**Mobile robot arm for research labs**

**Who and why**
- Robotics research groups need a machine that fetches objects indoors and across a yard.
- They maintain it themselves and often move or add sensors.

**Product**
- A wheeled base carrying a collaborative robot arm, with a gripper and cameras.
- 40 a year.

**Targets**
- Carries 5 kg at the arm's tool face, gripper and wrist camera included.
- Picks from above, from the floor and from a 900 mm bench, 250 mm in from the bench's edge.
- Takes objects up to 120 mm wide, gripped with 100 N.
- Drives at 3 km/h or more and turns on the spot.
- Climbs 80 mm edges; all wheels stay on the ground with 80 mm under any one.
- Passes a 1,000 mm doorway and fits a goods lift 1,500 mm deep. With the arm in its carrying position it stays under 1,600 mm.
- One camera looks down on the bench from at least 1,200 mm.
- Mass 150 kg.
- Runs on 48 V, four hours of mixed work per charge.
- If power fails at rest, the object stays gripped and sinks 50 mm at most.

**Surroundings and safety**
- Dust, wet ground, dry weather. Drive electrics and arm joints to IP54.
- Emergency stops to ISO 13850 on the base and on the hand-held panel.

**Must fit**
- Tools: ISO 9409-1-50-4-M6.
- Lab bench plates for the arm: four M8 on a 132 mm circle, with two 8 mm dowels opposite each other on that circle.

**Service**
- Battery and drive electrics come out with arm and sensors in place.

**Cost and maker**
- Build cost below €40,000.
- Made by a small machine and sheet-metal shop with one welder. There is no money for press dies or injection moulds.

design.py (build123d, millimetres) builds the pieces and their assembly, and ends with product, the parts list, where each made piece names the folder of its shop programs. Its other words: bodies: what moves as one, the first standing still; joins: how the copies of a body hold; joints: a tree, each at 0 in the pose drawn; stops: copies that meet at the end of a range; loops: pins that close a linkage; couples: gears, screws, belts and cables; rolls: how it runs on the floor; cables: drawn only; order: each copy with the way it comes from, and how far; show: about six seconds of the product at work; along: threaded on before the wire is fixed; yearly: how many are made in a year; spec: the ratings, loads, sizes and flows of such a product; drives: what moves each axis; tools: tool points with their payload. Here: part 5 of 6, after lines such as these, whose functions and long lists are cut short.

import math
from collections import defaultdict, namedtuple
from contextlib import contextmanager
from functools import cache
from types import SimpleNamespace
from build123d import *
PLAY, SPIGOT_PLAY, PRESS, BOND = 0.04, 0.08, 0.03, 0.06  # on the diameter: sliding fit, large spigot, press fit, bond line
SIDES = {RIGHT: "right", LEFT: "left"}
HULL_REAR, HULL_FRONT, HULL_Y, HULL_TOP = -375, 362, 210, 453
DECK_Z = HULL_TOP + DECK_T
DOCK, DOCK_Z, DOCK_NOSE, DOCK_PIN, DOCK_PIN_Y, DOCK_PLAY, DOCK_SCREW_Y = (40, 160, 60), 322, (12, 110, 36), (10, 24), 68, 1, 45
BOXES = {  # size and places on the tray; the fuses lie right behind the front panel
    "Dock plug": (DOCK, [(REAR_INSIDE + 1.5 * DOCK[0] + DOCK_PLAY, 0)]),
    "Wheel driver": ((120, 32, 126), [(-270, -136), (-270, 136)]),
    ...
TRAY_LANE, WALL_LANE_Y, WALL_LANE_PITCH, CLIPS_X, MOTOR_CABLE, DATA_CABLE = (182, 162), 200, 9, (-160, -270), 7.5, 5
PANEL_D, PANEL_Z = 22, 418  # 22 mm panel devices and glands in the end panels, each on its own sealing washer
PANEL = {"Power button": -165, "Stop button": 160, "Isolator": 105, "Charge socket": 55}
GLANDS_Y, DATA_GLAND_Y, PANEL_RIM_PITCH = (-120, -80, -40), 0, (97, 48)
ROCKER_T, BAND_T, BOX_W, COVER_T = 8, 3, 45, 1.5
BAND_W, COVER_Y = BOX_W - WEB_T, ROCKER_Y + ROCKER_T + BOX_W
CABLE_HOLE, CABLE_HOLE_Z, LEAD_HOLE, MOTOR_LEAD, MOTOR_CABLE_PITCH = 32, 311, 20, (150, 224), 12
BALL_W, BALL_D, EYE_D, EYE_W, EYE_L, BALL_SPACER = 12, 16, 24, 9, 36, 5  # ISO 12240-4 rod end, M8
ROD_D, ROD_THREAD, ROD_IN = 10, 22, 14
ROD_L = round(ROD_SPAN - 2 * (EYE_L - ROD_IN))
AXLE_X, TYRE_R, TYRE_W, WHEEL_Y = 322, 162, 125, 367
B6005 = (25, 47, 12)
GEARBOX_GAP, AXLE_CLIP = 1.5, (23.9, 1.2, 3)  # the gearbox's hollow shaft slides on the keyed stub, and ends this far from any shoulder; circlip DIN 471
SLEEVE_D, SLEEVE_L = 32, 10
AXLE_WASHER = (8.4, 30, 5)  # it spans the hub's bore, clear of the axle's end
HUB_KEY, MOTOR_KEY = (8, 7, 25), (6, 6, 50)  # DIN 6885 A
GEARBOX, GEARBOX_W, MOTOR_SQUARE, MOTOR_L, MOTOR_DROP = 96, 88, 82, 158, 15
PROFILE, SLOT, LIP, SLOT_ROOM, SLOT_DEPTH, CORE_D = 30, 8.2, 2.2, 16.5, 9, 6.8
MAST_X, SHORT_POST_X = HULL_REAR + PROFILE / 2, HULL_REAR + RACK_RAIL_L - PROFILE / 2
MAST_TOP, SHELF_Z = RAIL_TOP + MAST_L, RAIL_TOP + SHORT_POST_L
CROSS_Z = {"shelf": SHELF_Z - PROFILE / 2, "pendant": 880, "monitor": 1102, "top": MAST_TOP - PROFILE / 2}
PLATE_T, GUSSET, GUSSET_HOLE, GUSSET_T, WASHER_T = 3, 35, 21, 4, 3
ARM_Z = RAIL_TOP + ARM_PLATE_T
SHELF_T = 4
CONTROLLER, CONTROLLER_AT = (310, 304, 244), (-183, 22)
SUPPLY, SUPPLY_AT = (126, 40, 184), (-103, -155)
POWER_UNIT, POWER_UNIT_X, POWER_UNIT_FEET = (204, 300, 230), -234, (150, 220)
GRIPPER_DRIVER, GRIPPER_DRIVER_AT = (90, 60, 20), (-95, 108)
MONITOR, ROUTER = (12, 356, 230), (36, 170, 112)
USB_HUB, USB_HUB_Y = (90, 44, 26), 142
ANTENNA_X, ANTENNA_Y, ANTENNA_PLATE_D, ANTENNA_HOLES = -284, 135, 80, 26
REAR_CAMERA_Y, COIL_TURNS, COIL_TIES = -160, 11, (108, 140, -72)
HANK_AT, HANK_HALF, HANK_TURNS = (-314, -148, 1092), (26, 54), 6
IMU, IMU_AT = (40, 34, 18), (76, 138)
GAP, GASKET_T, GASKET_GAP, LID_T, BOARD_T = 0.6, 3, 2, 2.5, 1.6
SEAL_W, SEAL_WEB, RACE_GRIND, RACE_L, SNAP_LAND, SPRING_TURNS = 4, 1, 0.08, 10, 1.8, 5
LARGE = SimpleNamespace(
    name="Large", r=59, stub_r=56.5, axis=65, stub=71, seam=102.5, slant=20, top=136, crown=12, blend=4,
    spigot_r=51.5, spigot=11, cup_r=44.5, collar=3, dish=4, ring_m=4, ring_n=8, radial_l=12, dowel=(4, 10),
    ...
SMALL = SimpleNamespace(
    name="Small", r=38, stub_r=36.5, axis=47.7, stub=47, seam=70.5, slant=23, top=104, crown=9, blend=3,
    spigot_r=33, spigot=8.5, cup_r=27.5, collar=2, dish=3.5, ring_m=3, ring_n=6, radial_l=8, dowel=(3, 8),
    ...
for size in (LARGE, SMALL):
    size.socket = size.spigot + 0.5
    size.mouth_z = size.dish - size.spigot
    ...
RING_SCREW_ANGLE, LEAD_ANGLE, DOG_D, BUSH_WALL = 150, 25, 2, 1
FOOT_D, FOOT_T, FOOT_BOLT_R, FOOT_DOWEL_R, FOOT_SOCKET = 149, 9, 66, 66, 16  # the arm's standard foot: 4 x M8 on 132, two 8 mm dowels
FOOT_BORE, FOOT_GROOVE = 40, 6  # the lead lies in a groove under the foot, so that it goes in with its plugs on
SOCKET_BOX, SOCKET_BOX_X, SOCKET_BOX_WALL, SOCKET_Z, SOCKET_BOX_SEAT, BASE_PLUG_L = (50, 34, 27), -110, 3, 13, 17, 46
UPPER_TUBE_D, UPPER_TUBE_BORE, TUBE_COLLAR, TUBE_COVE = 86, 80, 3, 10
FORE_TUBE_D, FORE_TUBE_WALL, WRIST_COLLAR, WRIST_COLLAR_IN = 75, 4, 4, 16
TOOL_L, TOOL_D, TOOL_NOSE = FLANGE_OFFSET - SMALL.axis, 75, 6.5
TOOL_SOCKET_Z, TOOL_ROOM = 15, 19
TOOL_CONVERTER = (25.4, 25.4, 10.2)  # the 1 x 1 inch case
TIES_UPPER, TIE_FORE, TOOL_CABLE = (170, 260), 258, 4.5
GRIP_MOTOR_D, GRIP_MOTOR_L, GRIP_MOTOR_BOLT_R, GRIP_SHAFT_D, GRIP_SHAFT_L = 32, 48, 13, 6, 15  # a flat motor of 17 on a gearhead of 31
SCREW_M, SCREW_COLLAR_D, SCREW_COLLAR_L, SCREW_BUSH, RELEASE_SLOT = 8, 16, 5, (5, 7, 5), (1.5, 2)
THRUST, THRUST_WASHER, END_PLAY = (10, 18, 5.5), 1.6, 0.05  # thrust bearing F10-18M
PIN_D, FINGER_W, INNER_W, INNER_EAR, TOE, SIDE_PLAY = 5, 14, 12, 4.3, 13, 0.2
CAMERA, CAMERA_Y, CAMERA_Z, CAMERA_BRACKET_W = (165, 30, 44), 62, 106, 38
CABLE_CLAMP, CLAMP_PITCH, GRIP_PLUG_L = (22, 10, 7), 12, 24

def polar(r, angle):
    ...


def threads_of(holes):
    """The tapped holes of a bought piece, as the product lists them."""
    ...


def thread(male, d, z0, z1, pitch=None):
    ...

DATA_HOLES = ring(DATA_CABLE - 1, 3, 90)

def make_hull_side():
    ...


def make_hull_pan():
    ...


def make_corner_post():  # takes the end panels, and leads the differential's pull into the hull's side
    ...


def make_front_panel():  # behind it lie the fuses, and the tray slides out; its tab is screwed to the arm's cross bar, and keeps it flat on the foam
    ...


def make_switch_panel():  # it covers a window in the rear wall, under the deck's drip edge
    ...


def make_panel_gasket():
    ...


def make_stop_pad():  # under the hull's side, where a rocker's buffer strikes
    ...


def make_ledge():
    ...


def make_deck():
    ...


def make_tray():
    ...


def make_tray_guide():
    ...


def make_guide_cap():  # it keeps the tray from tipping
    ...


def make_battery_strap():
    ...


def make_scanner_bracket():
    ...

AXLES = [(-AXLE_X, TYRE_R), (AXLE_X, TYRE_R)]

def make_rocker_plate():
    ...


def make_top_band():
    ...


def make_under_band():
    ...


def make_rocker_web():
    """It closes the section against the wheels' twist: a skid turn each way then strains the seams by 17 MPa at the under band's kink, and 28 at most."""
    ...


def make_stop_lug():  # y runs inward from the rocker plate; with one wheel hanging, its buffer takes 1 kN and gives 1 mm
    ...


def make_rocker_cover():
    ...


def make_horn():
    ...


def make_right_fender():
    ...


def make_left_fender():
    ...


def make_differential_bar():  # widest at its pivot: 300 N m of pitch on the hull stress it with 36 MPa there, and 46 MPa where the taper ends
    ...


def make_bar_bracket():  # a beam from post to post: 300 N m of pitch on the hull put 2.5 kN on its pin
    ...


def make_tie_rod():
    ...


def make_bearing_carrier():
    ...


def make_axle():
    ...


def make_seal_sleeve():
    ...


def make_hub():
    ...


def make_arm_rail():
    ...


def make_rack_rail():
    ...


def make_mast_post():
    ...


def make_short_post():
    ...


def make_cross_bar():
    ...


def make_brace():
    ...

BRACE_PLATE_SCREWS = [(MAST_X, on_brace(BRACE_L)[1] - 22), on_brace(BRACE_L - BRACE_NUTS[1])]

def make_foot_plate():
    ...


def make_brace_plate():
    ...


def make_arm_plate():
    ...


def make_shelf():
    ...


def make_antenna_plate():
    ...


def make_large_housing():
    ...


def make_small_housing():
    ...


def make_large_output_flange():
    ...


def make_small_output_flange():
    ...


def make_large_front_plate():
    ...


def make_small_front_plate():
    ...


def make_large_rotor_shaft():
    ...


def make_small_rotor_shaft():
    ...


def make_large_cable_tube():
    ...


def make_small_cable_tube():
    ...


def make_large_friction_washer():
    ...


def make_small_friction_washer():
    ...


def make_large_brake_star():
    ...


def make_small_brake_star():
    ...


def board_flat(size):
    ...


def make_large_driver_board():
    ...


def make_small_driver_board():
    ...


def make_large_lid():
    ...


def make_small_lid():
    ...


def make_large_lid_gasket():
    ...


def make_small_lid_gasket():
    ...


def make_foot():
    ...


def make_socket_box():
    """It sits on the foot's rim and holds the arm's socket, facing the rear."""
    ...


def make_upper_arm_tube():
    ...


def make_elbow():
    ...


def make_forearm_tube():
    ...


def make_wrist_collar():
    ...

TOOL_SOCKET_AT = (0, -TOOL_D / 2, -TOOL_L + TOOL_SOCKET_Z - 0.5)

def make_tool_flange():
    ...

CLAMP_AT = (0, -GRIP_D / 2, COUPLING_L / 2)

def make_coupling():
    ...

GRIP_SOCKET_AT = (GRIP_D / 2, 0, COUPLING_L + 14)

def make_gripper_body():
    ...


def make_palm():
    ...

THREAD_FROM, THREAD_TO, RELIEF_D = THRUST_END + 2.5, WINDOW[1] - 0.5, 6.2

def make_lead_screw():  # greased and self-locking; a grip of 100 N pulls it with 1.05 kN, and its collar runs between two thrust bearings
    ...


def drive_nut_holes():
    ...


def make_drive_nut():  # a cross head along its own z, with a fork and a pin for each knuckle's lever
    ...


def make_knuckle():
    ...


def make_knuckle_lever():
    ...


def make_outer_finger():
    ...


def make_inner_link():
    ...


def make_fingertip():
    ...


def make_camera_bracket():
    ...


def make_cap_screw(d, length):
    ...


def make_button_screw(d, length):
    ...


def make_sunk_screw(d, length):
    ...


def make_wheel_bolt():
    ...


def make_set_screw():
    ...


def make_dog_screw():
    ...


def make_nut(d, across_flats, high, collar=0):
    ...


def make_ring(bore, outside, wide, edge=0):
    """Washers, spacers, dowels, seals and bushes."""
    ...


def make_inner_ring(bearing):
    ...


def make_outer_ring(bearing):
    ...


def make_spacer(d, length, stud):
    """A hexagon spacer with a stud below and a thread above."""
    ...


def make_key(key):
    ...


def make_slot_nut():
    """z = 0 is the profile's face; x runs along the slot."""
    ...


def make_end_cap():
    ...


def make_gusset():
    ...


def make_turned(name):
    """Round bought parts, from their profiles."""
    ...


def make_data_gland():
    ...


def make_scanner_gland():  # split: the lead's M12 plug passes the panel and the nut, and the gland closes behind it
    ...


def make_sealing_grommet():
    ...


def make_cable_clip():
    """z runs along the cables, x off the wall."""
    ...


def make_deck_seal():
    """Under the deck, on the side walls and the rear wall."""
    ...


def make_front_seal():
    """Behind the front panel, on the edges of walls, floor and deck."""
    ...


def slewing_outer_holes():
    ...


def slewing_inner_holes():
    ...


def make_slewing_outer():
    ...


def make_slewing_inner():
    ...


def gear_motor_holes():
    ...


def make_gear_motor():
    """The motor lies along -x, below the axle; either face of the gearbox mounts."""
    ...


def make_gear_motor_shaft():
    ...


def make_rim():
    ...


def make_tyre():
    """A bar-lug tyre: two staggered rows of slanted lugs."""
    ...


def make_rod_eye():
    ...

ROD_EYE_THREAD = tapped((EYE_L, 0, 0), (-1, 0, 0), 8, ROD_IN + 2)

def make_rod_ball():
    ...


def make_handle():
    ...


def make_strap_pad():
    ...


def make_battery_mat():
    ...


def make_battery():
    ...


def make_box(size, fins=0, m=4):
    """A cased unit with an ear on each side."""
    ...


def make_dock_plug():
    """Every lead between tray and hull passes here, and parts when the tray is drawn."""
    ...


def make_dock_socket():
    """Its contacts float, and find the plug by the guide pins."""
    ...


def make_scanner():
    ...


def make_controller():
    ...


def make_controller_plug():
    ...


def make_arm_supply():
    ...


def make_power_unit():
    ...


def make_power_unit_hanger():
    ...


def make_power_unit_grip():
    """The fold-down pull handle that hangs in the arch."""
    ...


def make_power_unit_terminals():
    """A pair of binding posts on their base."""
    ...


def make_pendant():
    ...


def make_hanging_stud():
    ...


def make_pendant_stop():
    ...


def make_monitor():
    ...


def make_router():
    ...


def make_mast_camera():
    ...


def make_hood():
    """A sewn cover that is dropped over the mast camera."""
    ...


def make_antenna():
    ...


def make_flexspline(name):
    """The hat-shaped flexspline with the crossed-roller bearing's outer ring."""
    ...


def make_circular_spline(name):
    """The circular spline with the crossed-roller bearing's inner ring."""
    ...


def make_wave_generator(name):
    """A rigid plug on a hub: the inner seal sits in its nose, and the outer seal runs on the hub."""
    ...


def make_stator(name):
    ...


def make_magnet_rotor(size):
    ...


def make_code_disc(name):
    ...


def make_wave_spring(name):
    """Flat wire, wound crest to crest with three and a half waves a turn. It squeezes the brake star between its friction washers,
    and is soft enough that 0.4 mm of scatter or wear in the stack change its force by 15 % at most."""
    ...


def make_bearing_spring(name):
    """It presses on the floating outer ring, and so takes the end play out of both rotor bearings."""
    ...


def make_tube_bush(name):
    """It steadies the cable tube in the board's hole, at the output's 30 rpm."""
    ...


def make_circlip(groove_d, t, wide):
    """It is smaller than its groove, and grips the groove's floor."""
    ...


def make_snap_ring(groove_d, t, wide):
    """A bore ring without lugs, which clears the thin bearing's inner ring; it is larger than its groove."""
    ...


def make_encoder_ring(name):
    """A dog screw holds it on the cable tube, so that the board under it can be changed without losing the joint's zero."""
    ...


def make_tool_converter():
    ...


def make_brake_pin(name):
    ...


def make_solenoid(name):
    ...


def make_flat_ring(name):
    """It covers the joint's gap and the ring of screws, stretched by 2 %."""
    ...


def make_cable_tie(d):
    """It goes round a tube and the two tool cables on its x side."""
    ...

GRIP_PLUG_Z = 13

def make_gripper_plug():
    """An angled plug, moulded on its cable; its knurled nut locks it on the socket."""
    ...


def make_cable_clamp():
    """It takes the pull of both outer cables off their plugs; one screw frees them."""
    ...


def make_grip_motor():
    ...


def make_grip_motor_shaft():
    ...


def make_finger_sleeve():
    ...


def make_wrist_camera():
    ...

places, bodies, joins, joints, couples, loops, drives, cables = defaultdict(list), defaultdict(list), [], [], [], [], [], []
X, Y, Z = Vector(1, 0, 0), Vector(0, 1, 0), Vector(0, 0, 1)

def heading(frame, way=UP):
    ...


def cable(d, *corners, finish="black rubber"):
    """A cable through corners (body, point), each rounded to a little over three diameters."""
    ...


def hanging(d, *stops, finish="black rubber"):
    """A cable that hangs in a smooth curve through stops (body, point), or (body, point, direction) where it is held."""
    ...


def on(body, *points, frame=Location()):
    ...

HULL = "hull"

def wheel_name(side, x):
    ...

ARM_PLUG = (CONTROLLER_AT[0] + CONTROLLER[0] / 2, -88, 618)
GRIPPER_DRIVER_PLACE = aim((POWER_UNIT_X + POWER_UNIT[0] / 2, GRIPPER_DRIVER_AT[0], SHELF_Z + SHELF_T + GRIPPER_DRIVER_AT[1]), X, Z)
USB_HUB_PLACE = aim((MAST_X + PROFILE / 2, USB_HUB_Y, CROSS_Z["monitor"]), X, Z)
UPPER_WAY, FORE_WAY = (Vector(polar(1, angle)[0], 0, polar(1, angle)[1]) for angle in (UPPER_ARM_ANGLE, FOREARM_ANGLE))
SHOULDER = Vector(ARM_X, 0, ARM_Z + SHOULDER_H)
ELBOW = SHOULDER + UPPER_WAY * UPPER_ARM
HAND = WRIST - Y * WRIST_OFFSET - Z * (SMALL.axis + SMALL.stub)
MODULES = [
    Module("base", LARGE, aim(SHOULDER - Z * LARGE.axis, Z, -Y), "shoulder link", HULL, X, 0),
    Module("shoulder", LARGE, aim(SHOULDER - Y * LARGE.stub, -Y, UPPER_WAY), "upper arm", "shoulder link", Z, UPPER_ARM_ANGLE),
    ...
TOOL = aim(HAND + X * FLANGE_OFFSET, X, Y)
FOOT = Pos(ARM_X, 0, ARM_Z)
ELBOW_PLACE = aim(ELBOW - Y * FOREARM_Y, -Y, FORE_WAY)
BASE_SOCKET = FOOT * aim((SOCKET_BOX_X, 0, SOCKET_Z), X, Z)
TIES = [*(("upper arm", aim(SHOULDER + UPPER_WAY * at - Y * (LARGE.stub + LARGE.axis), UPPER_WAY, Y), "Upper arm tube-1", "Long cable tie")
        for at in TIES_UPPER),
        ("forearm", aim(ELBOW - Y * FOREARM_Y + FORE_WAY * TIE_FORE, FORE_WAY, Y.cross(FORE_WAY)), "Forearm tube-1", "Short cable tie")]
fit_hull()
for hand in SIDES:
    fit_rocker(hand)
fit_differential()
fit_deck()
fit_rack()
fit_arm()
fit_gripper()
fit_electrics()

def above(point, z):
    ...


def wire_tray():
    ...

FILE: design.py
def wire_hull():
    """From the dock's socket to the switch panel, to the wheel motors, and out through the rear glands."""
    end_y, top, under = DOCK[1] / 2, DOCK_Z + DOCK[2] / 2, PANEL_Z - PANEL_D / 2 + 1
    for x, d, piece, words in ((-365, 8, "Isolator", {"finish": "red rubber"}), (-355, 8, "Isolator", {"finish": "red rubber"}), (-358, 4, "Power button", {})):
        y = PANEL[piece] + 2
        cable(d, *on(HULL, (x, math.copysign(end_y, y), 340), (x, y, 340), (x, y, under)), **words)
    cable(5, *on(HULL, (-342, end_y, 340), (-342, 140, 340), (-358, PANEL["Stop button"], 385), (-358, PANEL["Stop button"], under)))
    cable(8, *on(HULL, (-358, PANEL["Charge socket"], top), (-358, PANEL["Charge socket"], under)))
    for side in SIDES:
        for end in (-1, 1):
            x, z, lead, middle = end * MOTOR_CABLE_PITCH / 2, CABLE_HOLE_Z + WALL_LANE_PITCH * (end > 0), (end * MOTOR_LEAD[0], MOTOR_LEAD[1]), COVER_Y - 20
            cable(MOTOR_CABLE, *on(HULL, (-342, side * end_y, z), (-342, side * WALL_LANE_Y, z), (-125, side * WALL_LANE_Y, z),
                  (x, side * (166 - 5 * end), CABLE_HOLE_Z)),
                  *on(f"{SIDES[side]} rocker", (x, side * middle, CABLE_HOLE_Z), (lead[0], side * middle, lead[1]), (lead[0], side * 200, lead[1]),
                  (lead[0], side * 200, TYRE_R - MOTOR_DROP + MOTOR_SQUARE / 2)))
    # the arm's supply, its stop lines, and the gripper's switched supply
    back, (supply_y, gripper_y, control_y) = CONTROLLER_AT[0] - CONTROLLER[0] / 2, GLANDS_Y
    out = HULL_REAR - 62
    cable(10, *on(HULL, (-337, -end_y, 338), (-337, supply_y, 338), (-337, supply_y, PANEL_Z), (out, supply_y, PANEL_Z), (out, SUPPLY_AT[1], 560),
            (SUPPLY_AT[0] - SUPPLY[0] / 2, SUPPLY_AT[1], 560)))
    cable(8, *on(HULL, (-342, control_y, top), (-342, control_y, PANEL_Z), (out, control_y, PANEL_Z), (out, control_y, 520), (back, control_y, 520)))
    inlet = (GRIPPER_DRIVER_PLACE * Pos(-GRIPPER_DRIVER[0] / 2, 0, GRIPPER_DRIVER[2] / 2)).position
    cable(6, *on(HULL, (-345, gripper_y + 8, top), (-345, gripper_y, PANEL_Z), (out + 15, gripper_y, PANEL_Z), (out + 15, gripper_y, 545),
            (-392, -150, 617), (-185, -150, 617), (-165, -150, 690), (-52, -150, 690), (-52, inlet.Y, 760), above(inlet, 765), inlet))
    # up behind the far mast post: HDMI to the monitor, USB to the hub, and the network to the router
    router = Vector(MAST_X + PROFILE / 2 + 22, 70, CROSS_Z["monitor"] + 6 - ROUTER[2] / 2)
    hub = (USB_HUB_PLACE * Pos(-USB_HUB[0] / 2, -12, USB_HUB[2] / 2)).position
    ends = ([(-385, 168, 640), (-385, 168, CROSS_Z["monitor"] - MONITOR[2] / 2)],
            [(-382, 178, 640), (-382, 178, 945), (-360, 160, 985), above(hub, 1025), hub],
            [(-382, 186, 640), (-382, 186, 900), (-372, 150, 935), above(router, 1000), router])
    for k, ((dy, dz), end) in enumerate(zip(DATA_HOLES, ends)):
        y, z, x = DATA_GLAND_Y + dy, PANEL_Z - dz, out + 7 - 7 * k
        cable(DATA_CABLE, *on(HULL, (-345, y, top), (-345, y, z), (x, y, z), (x, 110 + 6 * k, 560), *end))

def wire_rack():
    supply_top = Vector(SUPPLY_AT[0] + 30, SUPPLY_AT[1] + 8, DECK_Z + SUPPLY[2])
    cable(8, *on(HULL, supply_top + Y * -6, supply_top + Y * -6 + Z * 30, (supply_top.X - 40, CONTROLLER_AT[1] - CONTROLLER[1] / 2, supply_top.Z + 30)))
    plug = Vector(ARM_PLUG) + Vector(12, 0, -20)
    start = (BASE_SOCKET * Pos(0, 0, -BASE_PLUG_L)).position
    hanging(11, *on(HULL, start, start - X * 25, (28, -22, start.Z - 3), (6, -62, start.Z + 8), (plug.X + 2, plug.Y, plug.Z - 35), plug))
    imu = Vector(IMU_AT[0] - IMU[0] / 2, IMU_AT[1], ARM_Z + 9)
    hanging(3, *on(HULL, imu, imu - X * 25, (0, 130, 530), (CONTROLLER_AT[0] + CONTROLLER[0] / 2, 125, 545)))
    # the pendant's cable: a loop behind the hull, and the spare length coiled on its peg
    peg_x, peg_z = BRACE_PLATE_SCREWS[1]
    coil = []
    for k in range(COIL_TURNS * 8 - 1):
        high, across = 118 - 0.6 * k, abs(k / 8 % 6 - 3)
        dx, dz = polar(1, -90 + 45 * k)
        coil.append((peg_x + 3 + (high - 21) * dx, -HULL_Y - 55 + 13 * across, peg_z - 52 - 0.1 * (96 - k) + high * dz))
    hanging(12, *on(HULL, (-430, -110, 684), (-436, -115, 630), (-470, -130, 530), (-488, -140, 420), (-484, -145, 335), (-512, -150, 298), (-543, -155, 345),
            (-528, -170, 445), (-470, -200, 555), (-395, -226, 590),
                    *coil, (-400, -232, 640), (-412, -170, 585), (-385, -105, 580), (CONTROLLER_AT[0] - CONTROLLER[0] / 2, -95, 580)))
    for angle in COIL_TIES:
        out, middle = Vector(polar(1, angle)[0], 0, polar(1, angle)[1]), Vector(peg_x + 3, -HULL_Y - 35.5, peg_z - 57)
        mean = math.hypot(71 * out.X, 92 * out.Z)
        corners = [(0, 29), (-34, 29), (-34, -29), (36, -29), (36, 29), (2, 29)]
        cable(2.5, *on(HULL, *[middle + out * (mean + r) + Y * y for r, y in corners]), finish="white plastic")
    # the mast
    x, low, high = MAST_X + PROFILE / 2 + 22, CROSS_Z["monitor"] + 6 - ROUTER[2] / 2, CROSS_Z["monitor"] + 6 + ROUTER[2] / 2
    unit_top = SHELF_Z + SHELF_T + POWER_UNIT[2] - 4
    hanging(5, *on(HULL, (POWER_UNIT_X - 70, -40, unit_top), (POWER_UNIT_X - 68, -40, unit_top + 25), (x + 22, -45, low - 45), (x, -50, low - 20),
            (x, -50, low)))
    cable(4, *on(HULL, (x, 58, low), (x, 58, 988), (-372, 150, 953), (-384, 194, 920), (-384, 194, 650), (-384, 150, 610),
            (CONTROLLER_AT[0] - CONTROLLER[0] / 2, 150, 610)))
    hub = lambda end, dy, off=0: (USB_HUB_PLACE * Pos(end * (USB_HUB[0] / 2 + off), -dy, USB_HUB[2] / 2)).position
    hanging(4, *on(HULL, (-123, -85, unit_top - 73), (-123, -84, unit_top - 40), (-131, -76, unit_top + 2), (-170, -50, unit_top + 10),
            (-250, 60, unit_top + 10), (-305, 135, unit_top + 35), hub(-1, 0, 20), hub(-1, 0)))
    outlet = lambda y, up=0: (POWER_UNIT_X - 70, y, unit_top + up)
    hanging(5, *on(HULL, outlet(100), outlet(100, 22), (-324, 124, low - 40), hub(-1, -12, 20), hub(-1, -12)))
    cable(5, *on(HULL, outlet(20), outlet(20, 50), (HULL_REAR - 4, 20, unit_top + 50)))
    hanging(5, *on(HULL, hub(1, -12), hub(1, -12, 25), (x - 6, 75, high + 70), (x, 50, MAST_TOP - 20), (x, 50, MAST_TOP + 26)))
    hanging(3, *on(HULL, (ANTENNA_X - 16, ANTENNA_Y - 35, MAST_TOP - 27), (ANTENNA_X - 12, ANTENNA_Y - 52, MAST_TOP - 45), (ANTENNA_X - 8, 85, high),
            (ANTENNA_X - 10, 70, low + 10), (x + 18, 50, low - 22), (x + 6, 45, low)))
    hank = [Vector(HANK_AT) + Vector(dx * (HANK_HALF[0] - k / 8 % 2 * 3), 0.8 * k, dz * (HANK_HALF[1] - k / 8 % 3 * 6))  # the rear camera's spare length
            for k in range(HANK_TURNS * 8 - 1) for dx, dz in [polar(1, 180 + 45 * k)]]
    hanging(3, *on(HULL, (HULL_REAR - 22, REAR_CAMERA_Y, MAST_TOP - 25), (HULL_REAR - 20, REAR_CAMERA_Y, MAST_TOP - 42), (MAST_X, -156, MAST_TOP - 75),
            (-341, -151, 1160), *hank, (-305, -102, 1165), (x + 6, -70, high + 28), (x + 8, 60, high + 22), (x + 2, 135, high + 28), hub(1, 12, 18), hub(1, 12)))


def through_tube(module):
    """From the board's plug over the magnet ring, to just above the mouth of the cable tube."""
    s = module.size
    z = s.tube_end + 3.3 * s.wire + 1
    return on(module.case, (*s.tube_plug, s.board_z + BOARD_T), (*s.tube_plug, z), (0, 0, z), frame=module.frame)


def from_stub(module):
    """In at the stub, up beside the motor, and over to the board's other plug."""
    s = module.size
    z = s.board_z + BOARD_T + s.riser_h
    return on(module.case, (s.riser_x, 0, s.axis), (s.riser_x, 0, z), (*s.stub_plug, z), (*s.stub_plug, s.board_z + BOARD_T), frame=module.frame)


def wire_module(module):
    """The motor's three phases and the brake's lead come up past the board's flat, and plug in on top."""
    _, s, frame, case, *_ = module
    (x, y), gap, low, top = polar(s.lead_r, LEAD_ANGLE), board_flat(s) + 2, s.web[1] + s.low_spacer / 2, s.board_z + BOARD_T
    for k in (-1, 0, 1):
        lane, pin, high = y + 1.1 * k * s.phase_wire, (k * s.motor_pitch, s.lead_r), top + 22
        cable(s.phase_wire, *on(case, (x, lane, s.stack[1] + s.turns), (x, lane, low), (gap, lane, low), (gap, lane, high), (*pin, high), (*pin, top), frame=frame))
    start, lane = (s.solenoid[0] / 2, -s.star_r - 4), -0.3 * s.board_r
    cable(1.2, *on(case, (*start, low - 1), (start[0] + 8, start[1], low - 1), (gap, lane, low - 1), (gap, lane, top + 12), (*s.brake_plug, top + 12),
            (*s.brake_plug, top), frame=frame))


def wire_arm():
    base, shoulder, elbow, first, second, third = MODULES
    words = {"finish": "red plastic"}  # 48 V, ground and the bus pair, twisted
    socket, low = SOCKET_BOX_X + 8, FOOT_GROOVE / 2
    cable(LARGE.wire, *through_tube(base), *on(HULL, (0, 0, low), (-FOOT_D / 2 - 5, 0, low), (socket + 6, 0, SOCKET_Z), (socket, 0, SOCKET_Z),
            frame=FOOT), **words)
    cable(LARGE.wire, *through_tube(shoulder), *from_stub(base), **words)
    cable(LARGE.wire, *from_stub(shoulder)[::-1], *from_stub(elbow), **words)
    cable(SMALL.wire, *through_tube(elbow), *on("forearm", (0, 0, 0), frame=ELBOW_PLACE), *from_stub(first), **words)
    cable(SMALL.wire, *through_tube(first), *from_stub(second), **words)
    cable(SMALL.wire, *through_tube(second), *from_stub(third), **words)
    cable(SMALL.wire, *through_tube(third), *on("hand", (0, 0, TOOL_ROOM - TOOL_L - TOOL_CONVERTER[2]), frame=TOOL), **words)
    cable(SMALL.wire, *on("hand", *((0, y, TOOL_SOCKET_AT[2]) for y in (-TOOL_CONVERTER[1] / 2, TOOL_SOCKET_AT[1] + 8)), frame=TOOL), **words)
    for module in MODULES:
        wire_module(module)


def wire_tool():
    """The two outer cables hang in a deep loop before the shoulder, and pass behind the elbow's axis, where its angle hardly changes their way.
    They reach with base and wrists half a turn either way, the shoulder anywhere, and the elbow 150 degrees either side of straight;
    the controller holds those limits while they are fitted, and the elbow's always."""
    outlet = (GRIPPER_DRIVER_PLACE * Pos(0, 0, GRIPPER_DRIVER[2])).position
    (_, low_tie, *_), (_, high_tie, *_), (_, fore_tie, *_) = TIES
    (socket_x, _, socket_z), under = GRIP_SOCKET_AT, Y.cross(FORE_WAY)
    boot, clamp_y, clamp_z = socket_x + GRIP_PLUG_Z, CLAMP_AT[1] - CABLE_CLAMP[2] / 2, CLAMP_AT[2]
    ends = {-1: [(12, -50, 36), (34, -56, 42), (boot - 1, -42, socket_z + 3), (boot, -GRIP_PLUG_L, socket_z)],
            1: [(-16, -42, 34), (-42, -14, 48), (-44, 34, 52), (-40, CAMERA_Y + 4, 60), (-36, CAMERA_Y + 15, CAMERA_Z - CAMERA[2] / 2)]}
    cable(3, *on("hand", (socket_x - 8, 0, socket_z), (GRIP_MOTOR_D / 2, 0, socket_z), frame=TOOL), finish="red plastic")
    for k, end in ends.items():
        tied = lambda d, z: (d / 2 + 3.2, k * 3, z)
        up_arm = lambda along, y: SHOULDER + UPPER_WAY * along + Y * y + Y.cross(UPPER_WAY) * 3 * k
        down_arm = lambda along, y, low: ELBOW + FORE_WAY * along + Y * (y + 2 * k) + under * (low - 2 * k)
        hanging(TOOL_CABLE, *on(HULL, outlet + Z * 6 * k, outlet + Vector(40, 4, 6 * k), (-32, 10, 752 + 14 * k), (12, 130, 636 + 5 * k),
                (72, 190, 586 + 4 * k), (135, 100, 622 + 3 * k), (168, -30, 668 + 3 * k)),
                *on("upper arm", tied(UPPER_TUBE_D, -12), tied(UPPER_TUBE_D, 12), frame=low_tie),
                *on("upper arm", tied(UPPER_TUBE_D, -12), tied(UPPER_TUBE_D, 12), frame=high_tie),
                *on("upper arm", up_arm(305, -62), up_arm(315, 15), up_arm(342, 86), up_arm(405, 120)),
                *on("forearm", down_arm(50, 108, 10), down_arm(104, 52, 44), down_arm(170, -8, 48)),
                *on("forearm", tied(FORE_TUBE_D, -12), tied(FORE_TUBE_D, 8), frame=fore_tie),
                *on("second wrist link", HAND + Vector(-82, 150, 20 + 6 * k), HAND + Vector(-48, 175, -45 + 3 * k), HAND + Vector(-5, 115, -78 + 3 * k),
                HAND + Vector(40, 20 + 8 * k, -82)),
                *on("hand", (-k * 9, -58, -26), frame=TOOL),
                *[(*stop, heading(TOOL)) for stop in on("hand", *[(-k * CLAMP_PITCH / 2, clamp_y, clamp_z + dz) for dz in (-5, 5)], frame=TOOL)],
                *on("hand", *end, frame=TOOL))


wire_tray()
wire_hull()
wire_rack()
wire_arm()
wire_tool()

if __name__ == "__main__":
    assembly = Compound(children=[
        *[at * make_hull_side() for at in places["Hull side"]],  # Hull side
        *[at * make_hull_pan() for at in places["Hull pan"]],  # Hull pan
        *[at * make_deck() for at in places["Deck"]],  # Deck
        *[at * make_front_panel() for at in places["Front panel"]],  # Front panel
        *[at * make_switch_panel() for at in places["Switch panel"]],  # Switch panel
        *[at * make_rocker_plate() for at in places["Rocker plate"]],  # Rocker plate
        *[at * make_top_band() for at in places["Top band"]],  # Top band
        *[at * make_under_band() for at in places["Under band"]],  # Under band
        *[at * make_rocker_web() for at in places["Rocker web"]],  # Rocker web
        *[at * make_stop_lug() for at in places["Stop lug"]],  # Stop lug
        *[at * make_stop_pad() for at in places["Stop pad"]],  # Stop pad
        *[at * make_panel_gasket() for at in places["Panel gasket"]],  # Panel gasket
        *[at * make_rocker_cover() for at in places["Rocker cover"]],  # Rocker cover
        *[at * make_right_fender() for at in places["Right fender"]],  # Right fender
        *[at * make_left_fender() for at in places["Left fender"]],  # Left fender
        *[at * make_ledge() for at in places["Ledge"]],  # Ledge
        *[at * make_corner_post() for at in places["Corner post"]],  # Corner post
        *[at * make_seal_sleeve() for at in places["Seal sleeve"]],  # Seal sleeve
        *[at * make_tray() for at in places["Tray"]],  # Tray
        *[at * make_battery_strap() for at in places["Battery strap"]],  # Battery strap
        *[at * make_scanner_bracket() for at in places["Scanner bracket"]],  # Scanner bracket
        *[at * make_horn() for at in places["Horn"]],  # Horn
        *[at * make_bar_bracket() for at in places["Bar bracket"]],  # Bar bracket
        *[at * make_differential_bar() for at in places["Differential bar"]],  # Differential bar
        *[at * make_tie_rod() for at in places["Tie rod"]],  # Tie rod
        *[at * make_bearing_carrier() for at in places["Bearing carrier"]],  # Bearing carrier
        *[at * make_axle() for at in places["Axle"]],  # Axle
        *[at * make_hub() for at in places["Hub"]],  # Hub
        *[at * make_arm_rail() for at in places["Arm rail"]],  # Arm rail
        *[at * make_rack_rail() for at in places["Rack rail"]],  # Rack rail
        *[at * make_mast_post() for at in places["Mast post"]],  # Mast post
        *[at * make_short_post() for at in places["Short post"]],  # Short post
        *[at * make_cross_bar() for at in places["Cross bar"]],  # Cross bar
        *[at * make_brace() for at in places["Brace"]],  # Brace
        *[at * make_foot_plate() for at in places["Foot plate"]],  # Foot plate
        *[at * make_brace_plate() for at in places["Brace plate"]],  # Brace plate
        *[at * make_arm_plate() for at in places["Arm plate"]],  # Arm plate
        *[at * make_shelf() for at in places["Shelf"]],  # Shelf
        *[at * make_antenna_plate() for at in places["Antenna plate"]],  # Antenna plate
        *[at * make_large_housing() for at in places["Large housing"]],  # Large housing
        *[at * make_large_output_flange() for at in places["Large output flange"]],  # Large output flange
        *[at * make_large_front_plate() for at in places["Large front plate"]],  # Large front plate
        *[at * make_large_rotor_shaft() for at in places["Large rotor shaft"]],  # Large rotor shaft
        *[at * make_large_cable_tube() for at in places["Large cable tube"]],  # Large cable tube
        *[at * make_large_brake_star() for at in places["Large brake star"]],  # Large brake star
        *[at * make_large_driver_board() for at in places["Large driver board"]],  # Large driver board
        *[at * make_large_lid() for at in places["Large lid"]],  # Large lid
        *[at * make_large_lid_gasket() for at in places["Large lid gasket"]],  # Large lid gasket
        *[at * make_small_housing() for at in places["Small housing"]],  # Small housing
        *[at * make_small_output_flange() for at in places["Small output flange"]],  # Small output flange
        *[at * make_small_front_plate() for at in places["Small front plate"]],  # Small front plate
        *[at * make_small_rotor_shaft() for at in places["Small rotor shaft"]],  # Small rotor shaft
        *[at * make_small_cable_tube() for at in places["Small cable tube"]],  # Small cable tube
        *[at * make_small_brake_star() for at in places["Small brake star"]],  # Small brake star
        *[at * make_small_driver_board() for at in places["Small driver board"]],  # Small driver board
        *[at * make_small_lid() for at in places["Small lid"]],  # Small lid
        *[at * make_small_lid_gasket() for at in places["Small lid gasket"]],  # Small lid gasket
        *[at * make_foot() for at in places["Foot"]],  # Foot
        *[at * make_upper_arm_tube() for at in places["Upper arm tube"]],  # Upper arm tube
        *[at * make_forearm_tube() for at in places["Forearm tube"]],  # Forearm tube
        *[at * make_wrist_collar() for at in places["Wrist collar"]],  # Wrist collar
        *[at * make_tool_flange() for at in places["Tool flange"]],  # Tool flange
        *[at * make_fingertip() for at in places["Fingertip"]],  # Fingertip
        *[at * make_elbow() for at in places["Elbow"]],  # Elbow
        *[at * make_coupling() for at in places["Coupling"]],  # Coupling
        *[at * make_gripper_body() for at in places["Gripper body"]],  # Gripper body
        *[at * make_palm() for at in places["Palm"]],  # Palm
        *[at * make_outer_finger() for at in places["Outer finger"]],  # Outer finger
        *[at * make_inner_link() for at in places["Inner link"]],  # Inner link
        *[at * make_knuckle() for at in places["Knuckle"]],  # Knuckle
        *[at * make_camera_bracket() for at in places["Camera bracket"]],  # Camera bracket
        *[at * make_slewing_outer() for at in places["Slewing ring outer"]],  # Slewing ring outer
        *[at * make_slewing_inner() for at in places["Slewing ring inner"]],  # Slewing ring inner
        *[at * make_gear_motor() for at in places["Gear motor"]],  # Gear motor
        *[at * make_gear_motor_shaft() for at in places["Gear motor shaft"]],  # Gear motor shaft
        *[at * make_rim() for at in places["Rim"]],  # Rim
        *[at * make_tyre() for at in places["Tyre"]],  # Tyre
        *[at * make_rod_eye() for at in places["Rod end eye"]],  # Rod end eye
        *[at * make_rod_ball() for at in places["Rod end ball"]],  # Rod end ball
        *[at * make_inner_ring(B6005) for at in places["Inner ring 6005"]],  # Inner ring 6005
        *[at * make_outer_ring(B6005) for at in places["Outer ring 6005"]],  # Outer ring 6005
        *[at * make_inner_ring(LARGE.bearing) for at in places["Inner ring 6805"]],  # Inner ring 6805
        *[at * make_outer_ring(LARGE.bearing) for at in places["Outer ring 6805"]],  # Outer ring 6805
        *[at * make_inner_ring(SMALL.bearing) for at in places["Inner ring 6803"]],  # Inner ring 6803
        *[at * make_outer_ring(SMALL.bearing) for at in places["Outer ring 6803"]],  # Outer ring 6803
        *[at * make_ring(SLEEVE_D, B6005[1], 7, 0.4) for at in places["Axle seal"]],  # Axle seal
        *[at * make_ring(THRUST[0], THRUST[1] - 0.2, THRUST[2] - THRUST_WASHER, 0.2) for at in places["Thrust bearing cage"]],  # Thrust bearing cage
        *[at * make_ring(THRUST[0] + 0.2, THRUST[1], THRUST_WASHER, 0.2) for at in places["Thrust bearing washer"]],  # Thrust bearing washer
        *[at * make_ring(6.4, 17, WASHER_T) for at in places["Heavy washer"]],  # Heavy washer
        *[at * make_tool_converter() for at in places["Tool converter"]],  # Tool converter
        *[at * make_battery_mat() for at in places["Battery mat"]],  # Battery mat
        *[at * make_key(HUB_KEY) for at in places["Hub key"]],  # Hub key
        *[at * make_key(MOTOR_KEY) for at in places["Motor key"]],  # Motor key
        *[at * make_circlip(*AXLE_CLIP) for at in places["Axle circlip"]],  # Axle circlip
        *[at * make_ring(*AXLE_WASHER) for at in places["Axle washer"]],  # Axle washer
        *[at * make_turned("Hub cap") for at in places["Hub cap"]],  # Hub cap
        *[at * make_ring(8.2, 11, BALL_SPACER) for at in places["Ball spacer"]],  # Ball spacer
        *[at * make_turned("Bar bush") for at in places["Bar bush"]],  # Bar bush
        *[at * make_turned("Bar pin") for at in places["Bar pin"]],  # Bar pin
        *[at * make_turned("Buffer") for at in places["Buffer"]],  # Buffer
        *[at * make_turned("Large grommet") for at in places["Large grommet"]],  # Large grommet
        *[at * make_turned("Small grommet") for at in places["Small grommet"]],  # Small grommet
        *[at * make_spacer(5, BOX_W, 6) for at in places["Cover spacer"]],  # Cover spacer
        *[at * make_wheel_bolt() for at in places["Wheel bolt"]],  # Wheel bolt
        *[at * make_set_screw() for at in places["Set screw M3x4"]],  # Set screw M3x4
        *[at * make_nut(6, 10, 5.2, 1.8) for at in places["Lock nut M6"]],  # Lock nut M6
        *[at * make_nut(8, 13, 6.8, 2.4) for at in places["Lock nut M8"]],  # Lock nut M8
        *[at * make_nut(12, 18, 10.8) for at in places["Nut M12"]],  # Nut M12
        *[at * make_nut(8, 13, 4) for at in places["Thin nut M8"]],  # Thin nut M8
        *[at * make_nut(PANEL_D, 27, 5) for at in places["Panel nut"]],  # Panel nut
        *[at * make_nut(FOOT_SOCKET, 20, 3.5) for at in places["Socket nut"]],  # Socket nut
        *[at * make_turned("Power button") for at in places["Power button"]],  # Power button
        *[at * make_turned("Stop button") for at in places["Stop button"]],  # Stop button
        *[at * make_turned("Isolator") for at in places["Isolator"]],  # Isolator
        *[at * make_turned("Charge socket") for at in places["Charge socket"]],  # Charge socket
        *[at * make_turned("Cable gland") for at in places["Cable gland"]],  # Cable gland
        *[at * make_data_gland() for at in places["Data gland"]],  # Data gland
        *[at * make_scanner_gland() for at in places["Scanner gland"]],  # Scanner gland
        *[at * make_sealing_grommet() for at in places["Sealing grommet"]],  # Sealing grommet
        *[at * make_turned("Drain valve") for at in places["Drain valve"]],  # Drain valve
        *[at * make_cable_clip() for at in places["Cable clip"]],  # Cable clip
        *[at * make_deck_seal() for at in places["Deck seal"]],  # Deck seal
        *[at * make_front_seal() for at in places["Front seal"]],  # Front seal
        *[at * make_dock_plug() for at in places["Dock plug"]],  # Dock plug
        *[at * make_dock_socket() for at in places["Dock socket"]],  # Dock socket
        *[at * make_strap_pad() for at in places["Strap pad"]],  # Strap pad
        *[at * make_battery() for at in places["Battery"]],  # Battery
        *[at * make_box(BOXES["Wheel driver"][0], 10) for at in places["Wheel driver"]],  # Wheel driver
        *[at * make_box(BOXES["Computer"][0], 12) for at in places["Computer"]],  # Computer
        *[at * make_box(BOXES["Contactor"][0]) for at in places["Contactor"]],  # Contactor
        *[at * make_box(BOXES["Fuse block"][0]) for at in places["Fuse block"]],  # Fuse block
        *[at * make_box(BOXES["Safety relay"][0]) for at in places["Safety relay"]],  # Safety relay
        *[at * make_box(BOXES["DC converter"][0], 6) for at in places["DC converter"]],  # DC converter
        *[at * make_box(IMU) for at in places["Inertial unit"]],  # Inertial unit
        *[at * make_scanner() for at in places["Laser scanner"]],  # Laser scanner
        *[at * make_slot_nut() for at in places["Slot nut"]],  # Slot nut
        *[at * make_gusset() for at in places["Gusset"]],  # Gusset
        *[at * make_turned("Coil peg") for at in places["Coil peg"]],  # Coil peg
        *[at * make_controller() for at in places["Arm controller"]],  # Arm controller
        *[at * make_controller_plug() for at in places["Controller plug"]],  # Controller plug
        *[at * make_arm_supply() for at in places["Arm supply"]],  # Arm supply
        *[at * make_power_unit() for at in places["Power unit"]],  # Power unit
        *[at * make_power_unit_hanger() for at in places["Power unit arch"]],  # Power unit arch
        *[at * make_power_unit_grip() for at in places["Power unit grip"]],  # Power unit grip
        *[at * make_power_unit_terminals() for at in places["Power unit terminals"]],  # Power unit terminals
        *[at * make_pendant() for at in places["Pendant"]],  # Pendant
        *[at * make_pendant_stop() for at in places["Pendant stop button"]],  # Pendant stop button
        *[at * make_monitor() for at in places["Monitor"]],  # Monitor
        *[at * make_router() for at in places["Router"]],  # Router
        *[at * make_box(USB_HUB, m=6) for at in places["USB hub"]],  # USB hub
        *[at * make_mast_camera() for at in places["Mast camera"]],  # Mast camera
        *[at * make_hood() for at in places["Hood"]],  # Hood
        *[at * make_antenna() for at in places["Antenna"]],  # Antenna
        *[at * make_turned("Rear camera") for at in places["Rear camera"]],  # Rear camera
        *[at * make_turned("Base socket") for at in places["Base socket"]],  # Base socket
        *[at * make_turned("Tool socket") for at in places["Tool socket"]],  # Tool socket
        *[at * make_turned("Gripper socket") for at in places["Gripper socket"]],  # Gripper socket
        *[at * make_gripper_plug() for at in places["Gripper plug"]],  # Gripper plug
        *[at * make_cable_clamp() for at in places["Cable clamp"]],  # Cable clamp
        *[at * make_flexspline("Large") for at in places["Large flexspline"]],  # Large flexspline
        *[at * make_circular_spline("Large") for at in places["Large circular spline"]],  # Large circular spline
        *[at * make_wave_generator("Large") for at in places["Large wave generator"]],  # Large wave generator
        *[at * make_stator("Large") for at in places["Large stator"]],  # Large stator
        *[at * make_magnet_rotor(LARGE) for at in places["Large magnet rotor"]],  # Large magnet rotor
        *[at * make_ring(*LARGE.seal, SEAL_W, 0.3) for at in places["Large shaft seal"]],  # Large shaft seal
        *[at * make_ring(LARGE.race, LARGE.tube_seal, SEAL_W, 0.3) for at in places["Large tube seal"]],  # Large tube seal
        *[at * make_snap_ring(*LARGE.snap) for at in places["Large snap ring"]],  # Large snap ring
        *[at * make_tube_bush("Large") for at in places["Large tube bush"]],  # Large tube bush
        *[at * make_wave_spring("Large") for at in places["Large wave spring"]],  # Large wave spring
        *[at * make_circlip(LARGE.groove_d, LARGE.clip_t, LARGE.clip_w) for at in places["Large circlip"]],  # Large circlip
        *[at * make_turned("Large tube grommet") for at in places["Large tube grommet"]],  # Large tube grommet
        *[at * make_code_disc("Large") for at in places["Large code disc"]],  # Large code disc
        *[at * make_encoder_ring("Large") for at in places["Large encoder ring"]],  # Large encoder ring
        *[at * make_solenoid("Large") for at in places["Large brake solenoid"]],  # Large brake solenoid
        *[at * make_brake_pin("Large") for at in places["Large brake pin"]],  # Large brake pin
        *[at * make_spacer(LARGE.small_m, LARGE.low_spacer, 6) for at in places["Large board spacer"]],  # Large board spacer
        *[at * make_spacer(LARGE.small_m, LARGE.high_spacer, 6) for at in places["Large lid spacer"]],  # Large lid spacer
        *[at * make_flat_ring("Large") for at in places["Large flat ring"]],  # Large flat ring
        *[at * make_flexspline("Small") for at in places["Small flexspline"]],  # Small flexspline
        *[at * make_circular_spline("Small") for at in places["Small circular spline"]],  # Small circular spline
        *[at * make_wave_generator("Small") for at in places["Small wave generator"]],  # Small wave generator
        *[at * make_stator("Small") for at in places["Small stator"]],  # Small stator
        *[at * make_magnet_rotor(SMALL) for at in places["Small magnet rotor"]],  # Small magnet rotor
        *[at * make_ring(*SMALL.seal, SEAL_W, 0.3) for at in places["Small shaft seal"]],  # Small shaft seal
        *[at * make_ring(SMALL.race, SMALL.tube_seal, SEAL_W, 0.3) for at in places["Small tube seal"]],  # Small tube seal
        *[at * make_snap_ring(*SMALL.snap) for at in places["Small snap ring"]],  # Small snap ring
        *[at * make_tube_bush("Small") for at in places["Small tube bush"]],  # Small tube bush
        *[at * make_wave_spring("Small") for at in places["Small wave spring"]],  # Small wave spring
        *[at * make_circlip(SMALL.groove_d, SMALL.clip_t, SMALL.clip_w) for at in places["Small circlip"]],  # Small circlip
        *[at * make_turned("Small tube grommet") for at in places["Small tube grommet"]],  # Small tube grommet
        *[at * make_code_disc("Small") for at in places["Small code disc"]],  # Small code disc
        *[at * make_encoder_ring("Small") for at in places["Small encoder ring"]],  # Small encoder ring
        *[at * make_solenoid("Small") for at in places["Small brake solenoid"]],  # Small brake solenoid
        *[at * make_brake_pin("Small") for at in places["Small brake pin"]],  # Small brake pin
        *[at * make_spacer(SMALL.small_m, SMALL.low_spacer, 4.5) for at in places["Small board spacer"]],  # Small board spacer
        *[at * make_spacer(SMALL.small_m, SMALL.high_spacer, 6) for at in places["Small lid spacer"]],  # Small lid spacer
        *[at * make_flat_ring("Small") for at in places["Small flat ring"]],  # Small flat ring
        *[at * make_cable_tie(UPPER_TUBE_D) for at in places["Long cable tie"]],  # Long cable tie
        *[at * make_cable_tie(FORE_TUBE_D) for at in places["Short cable tie"]],  # Short cable tie
        *[at * make_grip_motor() for at in places["Gripper motor"]],  # Gripper motor
        *[at * make_grip_motor_shaft() for at in places["Gripper motor shaft"]],  # Gripper motor shaft
        *[at * make_finger_sleeve() for at in places["Finger sleeve"]],  # Finger sleeve
        *[at * make_wrist_camera() for at in places["Wrist camera"]],  # Wrist camera
        *[at * make_cap_screw(6, 25) for at in places["Cap screw M6x25"]],  # Cap screw M6x25
        *[at * make_button_screw(6, 16) for at in places["Button screw M6x16"]],  # Button screw M6x16
        *[at * make_cap_screw(6, 16) for at in places["Cap screw M6x16"]],  # Cap screw M6x16
        *[at * make_cap_screw(6, 20) for at in places["Cap screw M6x20"]],  # Cap screw M6x20
        *[at * make_button_screw(6, 12) for at in places["Button screw M6x12"]],  # Button screw M6x12
        *[at * make_cap_screw(8, 35) for at in places["Cap screw M8x35"]],  # Cap screw M8x35
        *[at * make_button_screw(5, 12) for at in places["Button screw M5x12"]],  # Button screw M5x12
        *[at * make_cap_screw(8, 20) for at in places["Cap screw M8x20"]],  # Cap screw M8x20
        *[at * make_button_screw(5, 8) for at in places["Button screw M5x8"]],  # Button screw M5x8
        *[at * make_button_screw(8, 35) for at in places["Button screw M8x35"]],  # Button screw M8x35
        *[at * make_button_screw(6, 10) for at in places["Button screw M6x10"]],  # Button screw M6x10
        *[at * make_button_screw(6, 50) for at in places["Button screw M6x50"]],  # Button screw M6x50
        *[at * make_button_screw(6, 40) for at in places["Button screw M6x40"]],  # Button screw M6x40
        *[at * make_button_screw(8, 20) for at in places["Button screw M8x20"]],  # Button screw M8x20
        *[at * make_button_screw(6, 45) for at in places["Button screw M6x45"]],  # Button screw M6x45
        *[at * make_button_screw(4, 8) for at in places["Button screw M4x8"]],  # Button screw M4x8
        *[at * make_cap_screw(6, 60) for at in places["Cap screw M6x60"]],  # Cap screw M6x60

        *[at * make_button_screw(4, 10) for at in places["Button screw M4x10"]],  # Button screw M4x10
        *[at * make_ring(0, 8, 16, 0.8) for at in places["Dowel 8x16"]],  # Dowel 8x16
        *[at * make_cap_screw(4, 35) for at in places["Cap screw M4x35"]],  # Cap screw M4x35
        *[at * make_cap_screw(4, 16) for at in places["Cap screw M4x16"]],  # Cap screw M4x16
        *[at * make_cap_screw(2.5, 6) for at in places["Cap screw M2.5x6"]],  # Cap screw M2.5x6
        *[at * make_cap_screw(3, 8) for at in places["Cap screw M3x8"]],  # Cap screw M3x8
        *[at * make_sunk_screw(4, 12) for at in places["Sunk screw M4x12"]],  # Sunk screw M4x12
        *[at * make_sunk_screw(4, 8) for at in places["Sunk screw M4x8"]],  # Sunk screw M4x8
        *[at * make_sunk_screw(3, 8) for at in places["Sunk screw M3x8"]],  # Sunk screw M3x8
        *[at * make_cap_screw(3, 25) for at in places["Cap screw M3x25"]],  # Cap screw M3x25
        *[at * make_cap_screw(3, 12) for at in places["Cap screw M3x12"]],  # Cap screw M3x12
        *[at * make_cap_screw(2, 6) for at in places["Cap screw M2x6"]],  # Cap screw M2x6
        *[at * make_ring(0, 6, 12, 0.6) for at in places["Dowel 6x12"]],  # Dowel 6x12
        *[at * make_sunk_screw(3, 10) for at in places["Sunk screw M3x10"]],  # Sunk screw M3x10
        *[at * make_cap_screw(3, 10) for at in places["Cap screw M3x10"]],  # Cap screw M3x10
        *[at * make_cap_screw(4, 30) for at in places["Cap screw M4x30"]],  # Cap screw M4x30
        *[at * make_ring(0, 5, 14, 0.5) for at in places["Dowel 5x14"]],  # Dowel 5x14
        *[at * make_ring(0, 5, 26, 0.5) for at in places["Dowel 5x26"]],  # Dowel 5x26
        *[at * make_ring(0, 5, 10, 0.5) for at in places["Dowel 5x10"]],  # Dowel 5x10
        *[at * make_ring(0, 5, 35, 0.5) for at in places["Dowel 5x35"]],  # Dowel 5x35
        *[at * make_cap_screw(4, 12) for at in places["Cap screw M4x12"]],  # Cap screw M4x12
        *[at * make_large_friction_washer() for at in places["Large friction washer"]],  # Large friction washer
        *[at * make_bearing_spring("Large") for at in places["Large bearing spring"]],  # Large bearing spring
        *[at * make_small_friction_washer() for at in places["Small friction washer"]],  # Small friction washer
        *[at * make_bearing_spring("Small") for at in places["Small bearing spring"]],  # Small bearing spring
        *[at * make_socket_box() for at in places["Socket box"]],  # Socket box
        *[at * make_turned("Base plug") for at in places["Base plug"]],  # Base plug
        *[at * make_dog_screw() for at in places["Dog screw M3x5"]],  # Dog screw M3x5
        *[at * make_ring(0, *LARGE.dowel, 0.4) for at in places["Dowel 4x10"]],  # Dowel 4x10
        *[at * make_ring(0, *SMALL.dowel, 0.3) for at in places["Dowel 3x8"]],  # Dowel 3x8
        *[at * make_cap_screw(3, 6) for at in places["Cap screw M3x6"]],  # Cap screw M3x6
        *[at * make_lead_screw() for at in places["Lead screw"]],  # Lead screw
        *[at * make_drive_nut() for at in places["Drive nut"]],  # Drive nut
        *[at * make_knuckle_lever() for at in places["Knuckle lever"]],  # Knuckle lever
        *[at * make_ring(SCREW_BUSH[0] + PLAY, SCREW_BUSH[1] + PLAY, SCREW_BUSH[2], 0.3) for at in places["Screw bush"]],  # Screw bush
        *[at * make_ring(0, PIN_D, 14, 0.5) for at in places["Hardened dowel 5x14"]],  # Hardened dowel 5x14
        *[at * make_tray_guide() for at in places["Tray guide"]],  # Tray guide
        *[at * make_guide_cap() for at in places["Guide cap"]],  # Guide cap
        *[at * make_handle() for at in places["Handle"]],  # Handle
        *[at * make_turned("Clinch nut") for at in places["Clinch nut"]],  # Clinch nut
        *[at * make_turned("Clinch nut M4") for at in places["Clinch nut M4"]],  # Clinch nut M4
        *[at * make_turned("Stop screw") for at in places["Stop screw"]],  # Stop screw
        *[at * make_sunk_screw(5, 12) for at in places["Sunk screw M5x12"]],  # Sunk screw M5x12
        *[at * make_hanging_stud() for at in places["Hanging stud"]],  # Hanging stud
        *[at * make_box(GRIPPER_DRIVER) for at in places["Gripper driver"]],  # Gripper driver
        *[at * make_end_cap() for at in places["End cap"]],  # End cap
    ])

SHEET, BAR, STRONG_BAR, EXTRUDED, CASTING = "aluminium 5052-H32", "aluminium 6061-T6", "aluminium 7075-T6", "aluminium 6063-T6", "aluminium A356"
MILD, SHAFT, STAINLESS, SPRING, BRONZE = "mild steel S235", "steel C45", "stainless steel 303", "stainless spring steel 301", "phosphor bronze"
NYLON, FOAM, RUBBER, HARD_PLATE, STAINLESS_TUBE = "PA12", "foam", "rubber EPDM", "wear steel 450 HB", "stainless steel 304"
BLACK, GREY, BLUE, SILVER, DARK = "#141516 paint", "#75746f paint", "#8fb8d4 paint", "anodised aluminium", "#1a1b1d anodised"
SLEWING_RING = "slewing ring bearing 70 x 240 x 30"
GEAR_MOTOR = "right-angle brushless gear motor 48 V 400 W, 50:1, 20 mm hollow shaft, with encoder and 24 V power-off brake"
WHEEL = "wheel 13 x 5.00-6, bar-lug tyre on a steel rim"
ROD_END = "rod end M8, female, ISO 12240-4"
CONTROL_BOX = "arm control box 48 V with brake resistor and plug"
POWER_STATION = "portable power station: 1 kWh lithium battery with BMS and thermistor, 12 V outlets"
TEACH_PENDANT = "teach pendant 24 V with emergency stop button"
BASE_CONNECTOR = "keyed circular connector M16, socket and plug, 60 V 25 A"
LARGE_GEAR = "strain wave reducer size 25, 101:1, high-torque hat type, 110 x 34, with crossed-roller bearing and rigid hollow wave generator"
SMALL_GEAR = "strain wave reducer size 14, 101:1, high-torque hat type, 70 x 23.5, with crossed-roller bearing and rigid hollow wave generator"
LARGE_MOTOR = "frameless motor 94 x 20, 48 V 470 W, 1.5 N m rated, 3000 rpm, with keyed MR30 plug"
SMALL_MOTOR = "frameless motor 54 x 12, 48 V 80 W, 0.26 N m rated, 3000 rpm, with keyed XH plug"
LARGE_SOLENOID, SMALL_SOLENOID = (f"brake solenoid 48 V {watts} W with spring-loaded hardened pin" for watts in (3, 2))
THRUST_BEARING = "thrust ball bearing F10-18M, 10 x 18 x 5.5"
GRIP_MOTOR = "flat brushless motor 32 x 17, 24 V 40 W, 0.06 N m, with Hall sensors, on a planetary gearhead 32 x 31, 16:1"


def made(name, material, finish, **words):
    return {name: {"folder": name.lower().replace(" ", "_"), "material": material, "finish": finish, **words}}


def bought(what, finish, material, grams, **words):
    return {"bought": what, "finish": finish, "material": material, "grams": grams, **words}


WHEELS = [wheel_name(side, x) for side in SIDES for x, _ in AXLES]
product = {
    "name": "Mobile manipulator: four-wheel rocker base with a six-axis arm",
    "yearly": 40,
    "pieces": {
        **made("Hull side", SHEET, BLACK),
        **made("Hull pan", SHEET, BLACK),
        **made("Deck", SHEET, BLACK),
        **made("Front panel", SHEET, BLACK),
        **made("Switch panel", SHEET, BLACK),
        **made("Rocker plate", SHEET, BLACK),
        **made("Top band", SHEET, BLACK),
        **made("Under band", SHEET, BLACK),
        **made("Rocker web", SHEET, BLACK),
        **made("Stop lug", BAR, BLACK),
        **made("Stop pad", SHEET, BLACK),
        **made("Panel gasket", RUBBER, "black rubber"),
        **made("Rocker cover", SHEET, BLACK),
        **made("Right fender", SHEET, "#3a3b3e paint"),
        **made("Left fender", SHEET, "#3a3b3e paint"),
        **made("Ledge", BAR, BLACK),
        **made("Corner post", BAR, BLACK),
        **made("Seal sleeve", STAINLESS, "stainless steel"),
        **made("Tray", SHEET, "aluminium"),
        **made("Tray guide", SHEET, "aluminium"),
        **made("Guide cap", SHEET, "aluminium"),
        **made("Battery strap", SHEET, "aluminium"),
        **made("Scanner bracket", SHEET, "aluminium"),
        **made("Horn", MILD, BLACK),
        **made("Bar bracket", MILD, BLACK),
        **made("Differential bar", BAR, SILVER),
        **made("Tie rod", STAINLESS, "stainless steel", threads=[thread(True, 8, k * ROD_L / 2, k * (ROD_L / 2 - ROD_THREAD)) for k in (-1, 1)]),
        **made("Bearing carrier", BAR, DARK),
        **made("Axle", SHAFT, "blackened steel"),
        **made("Hub", STRONG_BAR, DARK),
        **made("Arm rail", EXTRUDED, SILVER),
        **made("Rack rail", EXTRUDED, SILVER),
        **made("Mast post", EXTRUDED, SILVER),
        **made("Short post", EXTRUDED, SILVER),
        **made("Cross bar", EXTRUDED, SILVER),
        **made("Brace", EXTRUDED, SILVER),
        **made("Foot plate", SHEET, "#8b8c88 paint"),
        **made("Brace plate", SHEET, "#8b8c88 paint"),
        **made("Arm plate", BAR, "#8f8d85 paint"),
        **made("Shelf", SHEET, SILVER),
        **made("Antenna plate", SHEET, DARK),
        **made("Large housing", CASTING, GREY),
        **made("Large output flange", BAR, "aluminium"),
        **made("Large front plate", BAR, "aluminium"),
        **made("Large rotor shaft", SHAFT, "steel"),
        **made("Large cable tube", STAINLESS_TUBE, "stainless steel"),
        **made("Large brake star", SPRING, "stainless steel"),
        **made("Large friction washer", BRONZE, "bronze"),
        **made("Large driver board", "FR4", "green"),
        **made("Large lid", NYLON, BLUE),
        **made("Large lid gasket", FOAM, "black rubber"),
        **made("Small housing", CASTING, GREY),
        **made("Small output flange", BAR, "aluminium"),
        **made("Small front plate", BAR, "aluminium"),
        **made("Small rotor shaft", SHAFT, "steel"),
        **made("Small cable tube", STAINLESS_TUBE, "stainless steel"),
        **made("Small brake star", SPRING, "stainless steel"),
        **made("Small friction washer", BRONZE, "bronze"),
        **made("Small driver board", "FR4", "green"),
        **made("Small lid", NYLON, BLUE),
        **made("Small lid gasket", FOAM, "black rubber"),
        **made("Foot", BAR, SILVER),
        **made("Socket box", NYLON, "grey plastic"),
        **made("Upper arm tube", BAR, SILVER),
        **made("Forearm tube", BAR, SILVER),
        **made("Wrist collar", BAR, SILVER),
        **made("Tool flange", BAR, SILVER),
        **made("Fingertip", BAR, SILVER),
        **made("Elbow", CASTING, GREY),
        **made("Coupling", BAR, DARK),
        **made("Gripper body", BAR, DARK),
        **made("Palm", BAR, DARK),
        **made("Outer finger", BAR, DARK),
        **made("Inner link", BAR, DARK),
        **made("Lead screw", SHAFT, "steel", threads=[thread(True, SCREW_M, THREAD_TO, THREAD_FROM)]),
        **made("Drive nut", BRONZE, "bronze", threads=threads_of(drive_nut_holes())),
        **made("Knuckle lever", HARD_PLATE, "steel"),
        **made("Knuckle", BAR, DARK),
        **made("Camera bracket", NYLON, "black plastic"),
        "Slewing ring outer": bought(SLEWING_RING, "aluminium", "aluminium", 900, threads=threads_of(slewing_outer_holes())),
        "Slewing ring inner": bought(SLEWING_RING, "aluminium", "aluminium", 1500, threads=threads_of(slewing_inner_holes())),
        "Gear motor": bought(GEAR_MOTOR, "black paint", "aluminium", 4300, threads=threads_of(gear_motor_holes())),
        "Gear motor shaft": bought(GEAR_MOTOR, "steel", "steel", 700),
        "Rim": bought(WHEEL, "black paint", "steel", 1300),
        "Tyre": bought(WHEEL, "black rubber", "rubber", 2100),
        "Rod end eye": bought(ROD_END, "zinc steel", "steel", 36, threads=threads_of([ROD_EYE_THREAD])),
        "Rod end ball": bought(ROD_END, "chrome", "steel", 10),
        "Inner ring 6005": {"bought": "BEARING 6005"},
        "Outer ring 6005": {"bought": "BEARING 6005"},
        "Inner ring 6805": {"bought": "BEARING 6805"},
        "Outer ring 6805": {"bought": "BEARING 6805"},
        "Inner ring 6803": {"bought": "BEARING 6803"},
        "Outer ring 6803": {"bought": "BEARING 6803"},
        "Axle seal": bought("lip seal DIN 3760 32 x 47 x 7", "black rubber", "rubber NBR", 12),
        "Thrust bearing cage": bought(THRUST_BEARING, "steel", "steel", 3.4),
        "Thrust bearing washer": bought(THRUST_BEARING, "steel", "steel", 2),
        "Screw bush": bought("sintered bronze bush 5 x 7 x 5", "bronze", "sintered bronze", 0.7),
        "Heavy washer": bought("heavy washer DIN 7349 M6", "stainless steel", "stainless steel", 4.6),
        "Tool converter": bought("DC-DC converter 48 V to 24 V 15 W, potted, with leads", "black paint", "aluminium", 16),
        "Battery mat": bought("self-adhesive rubber strip 30 x 2, 300 long", "black rubber", "rubber EPDM", 21),
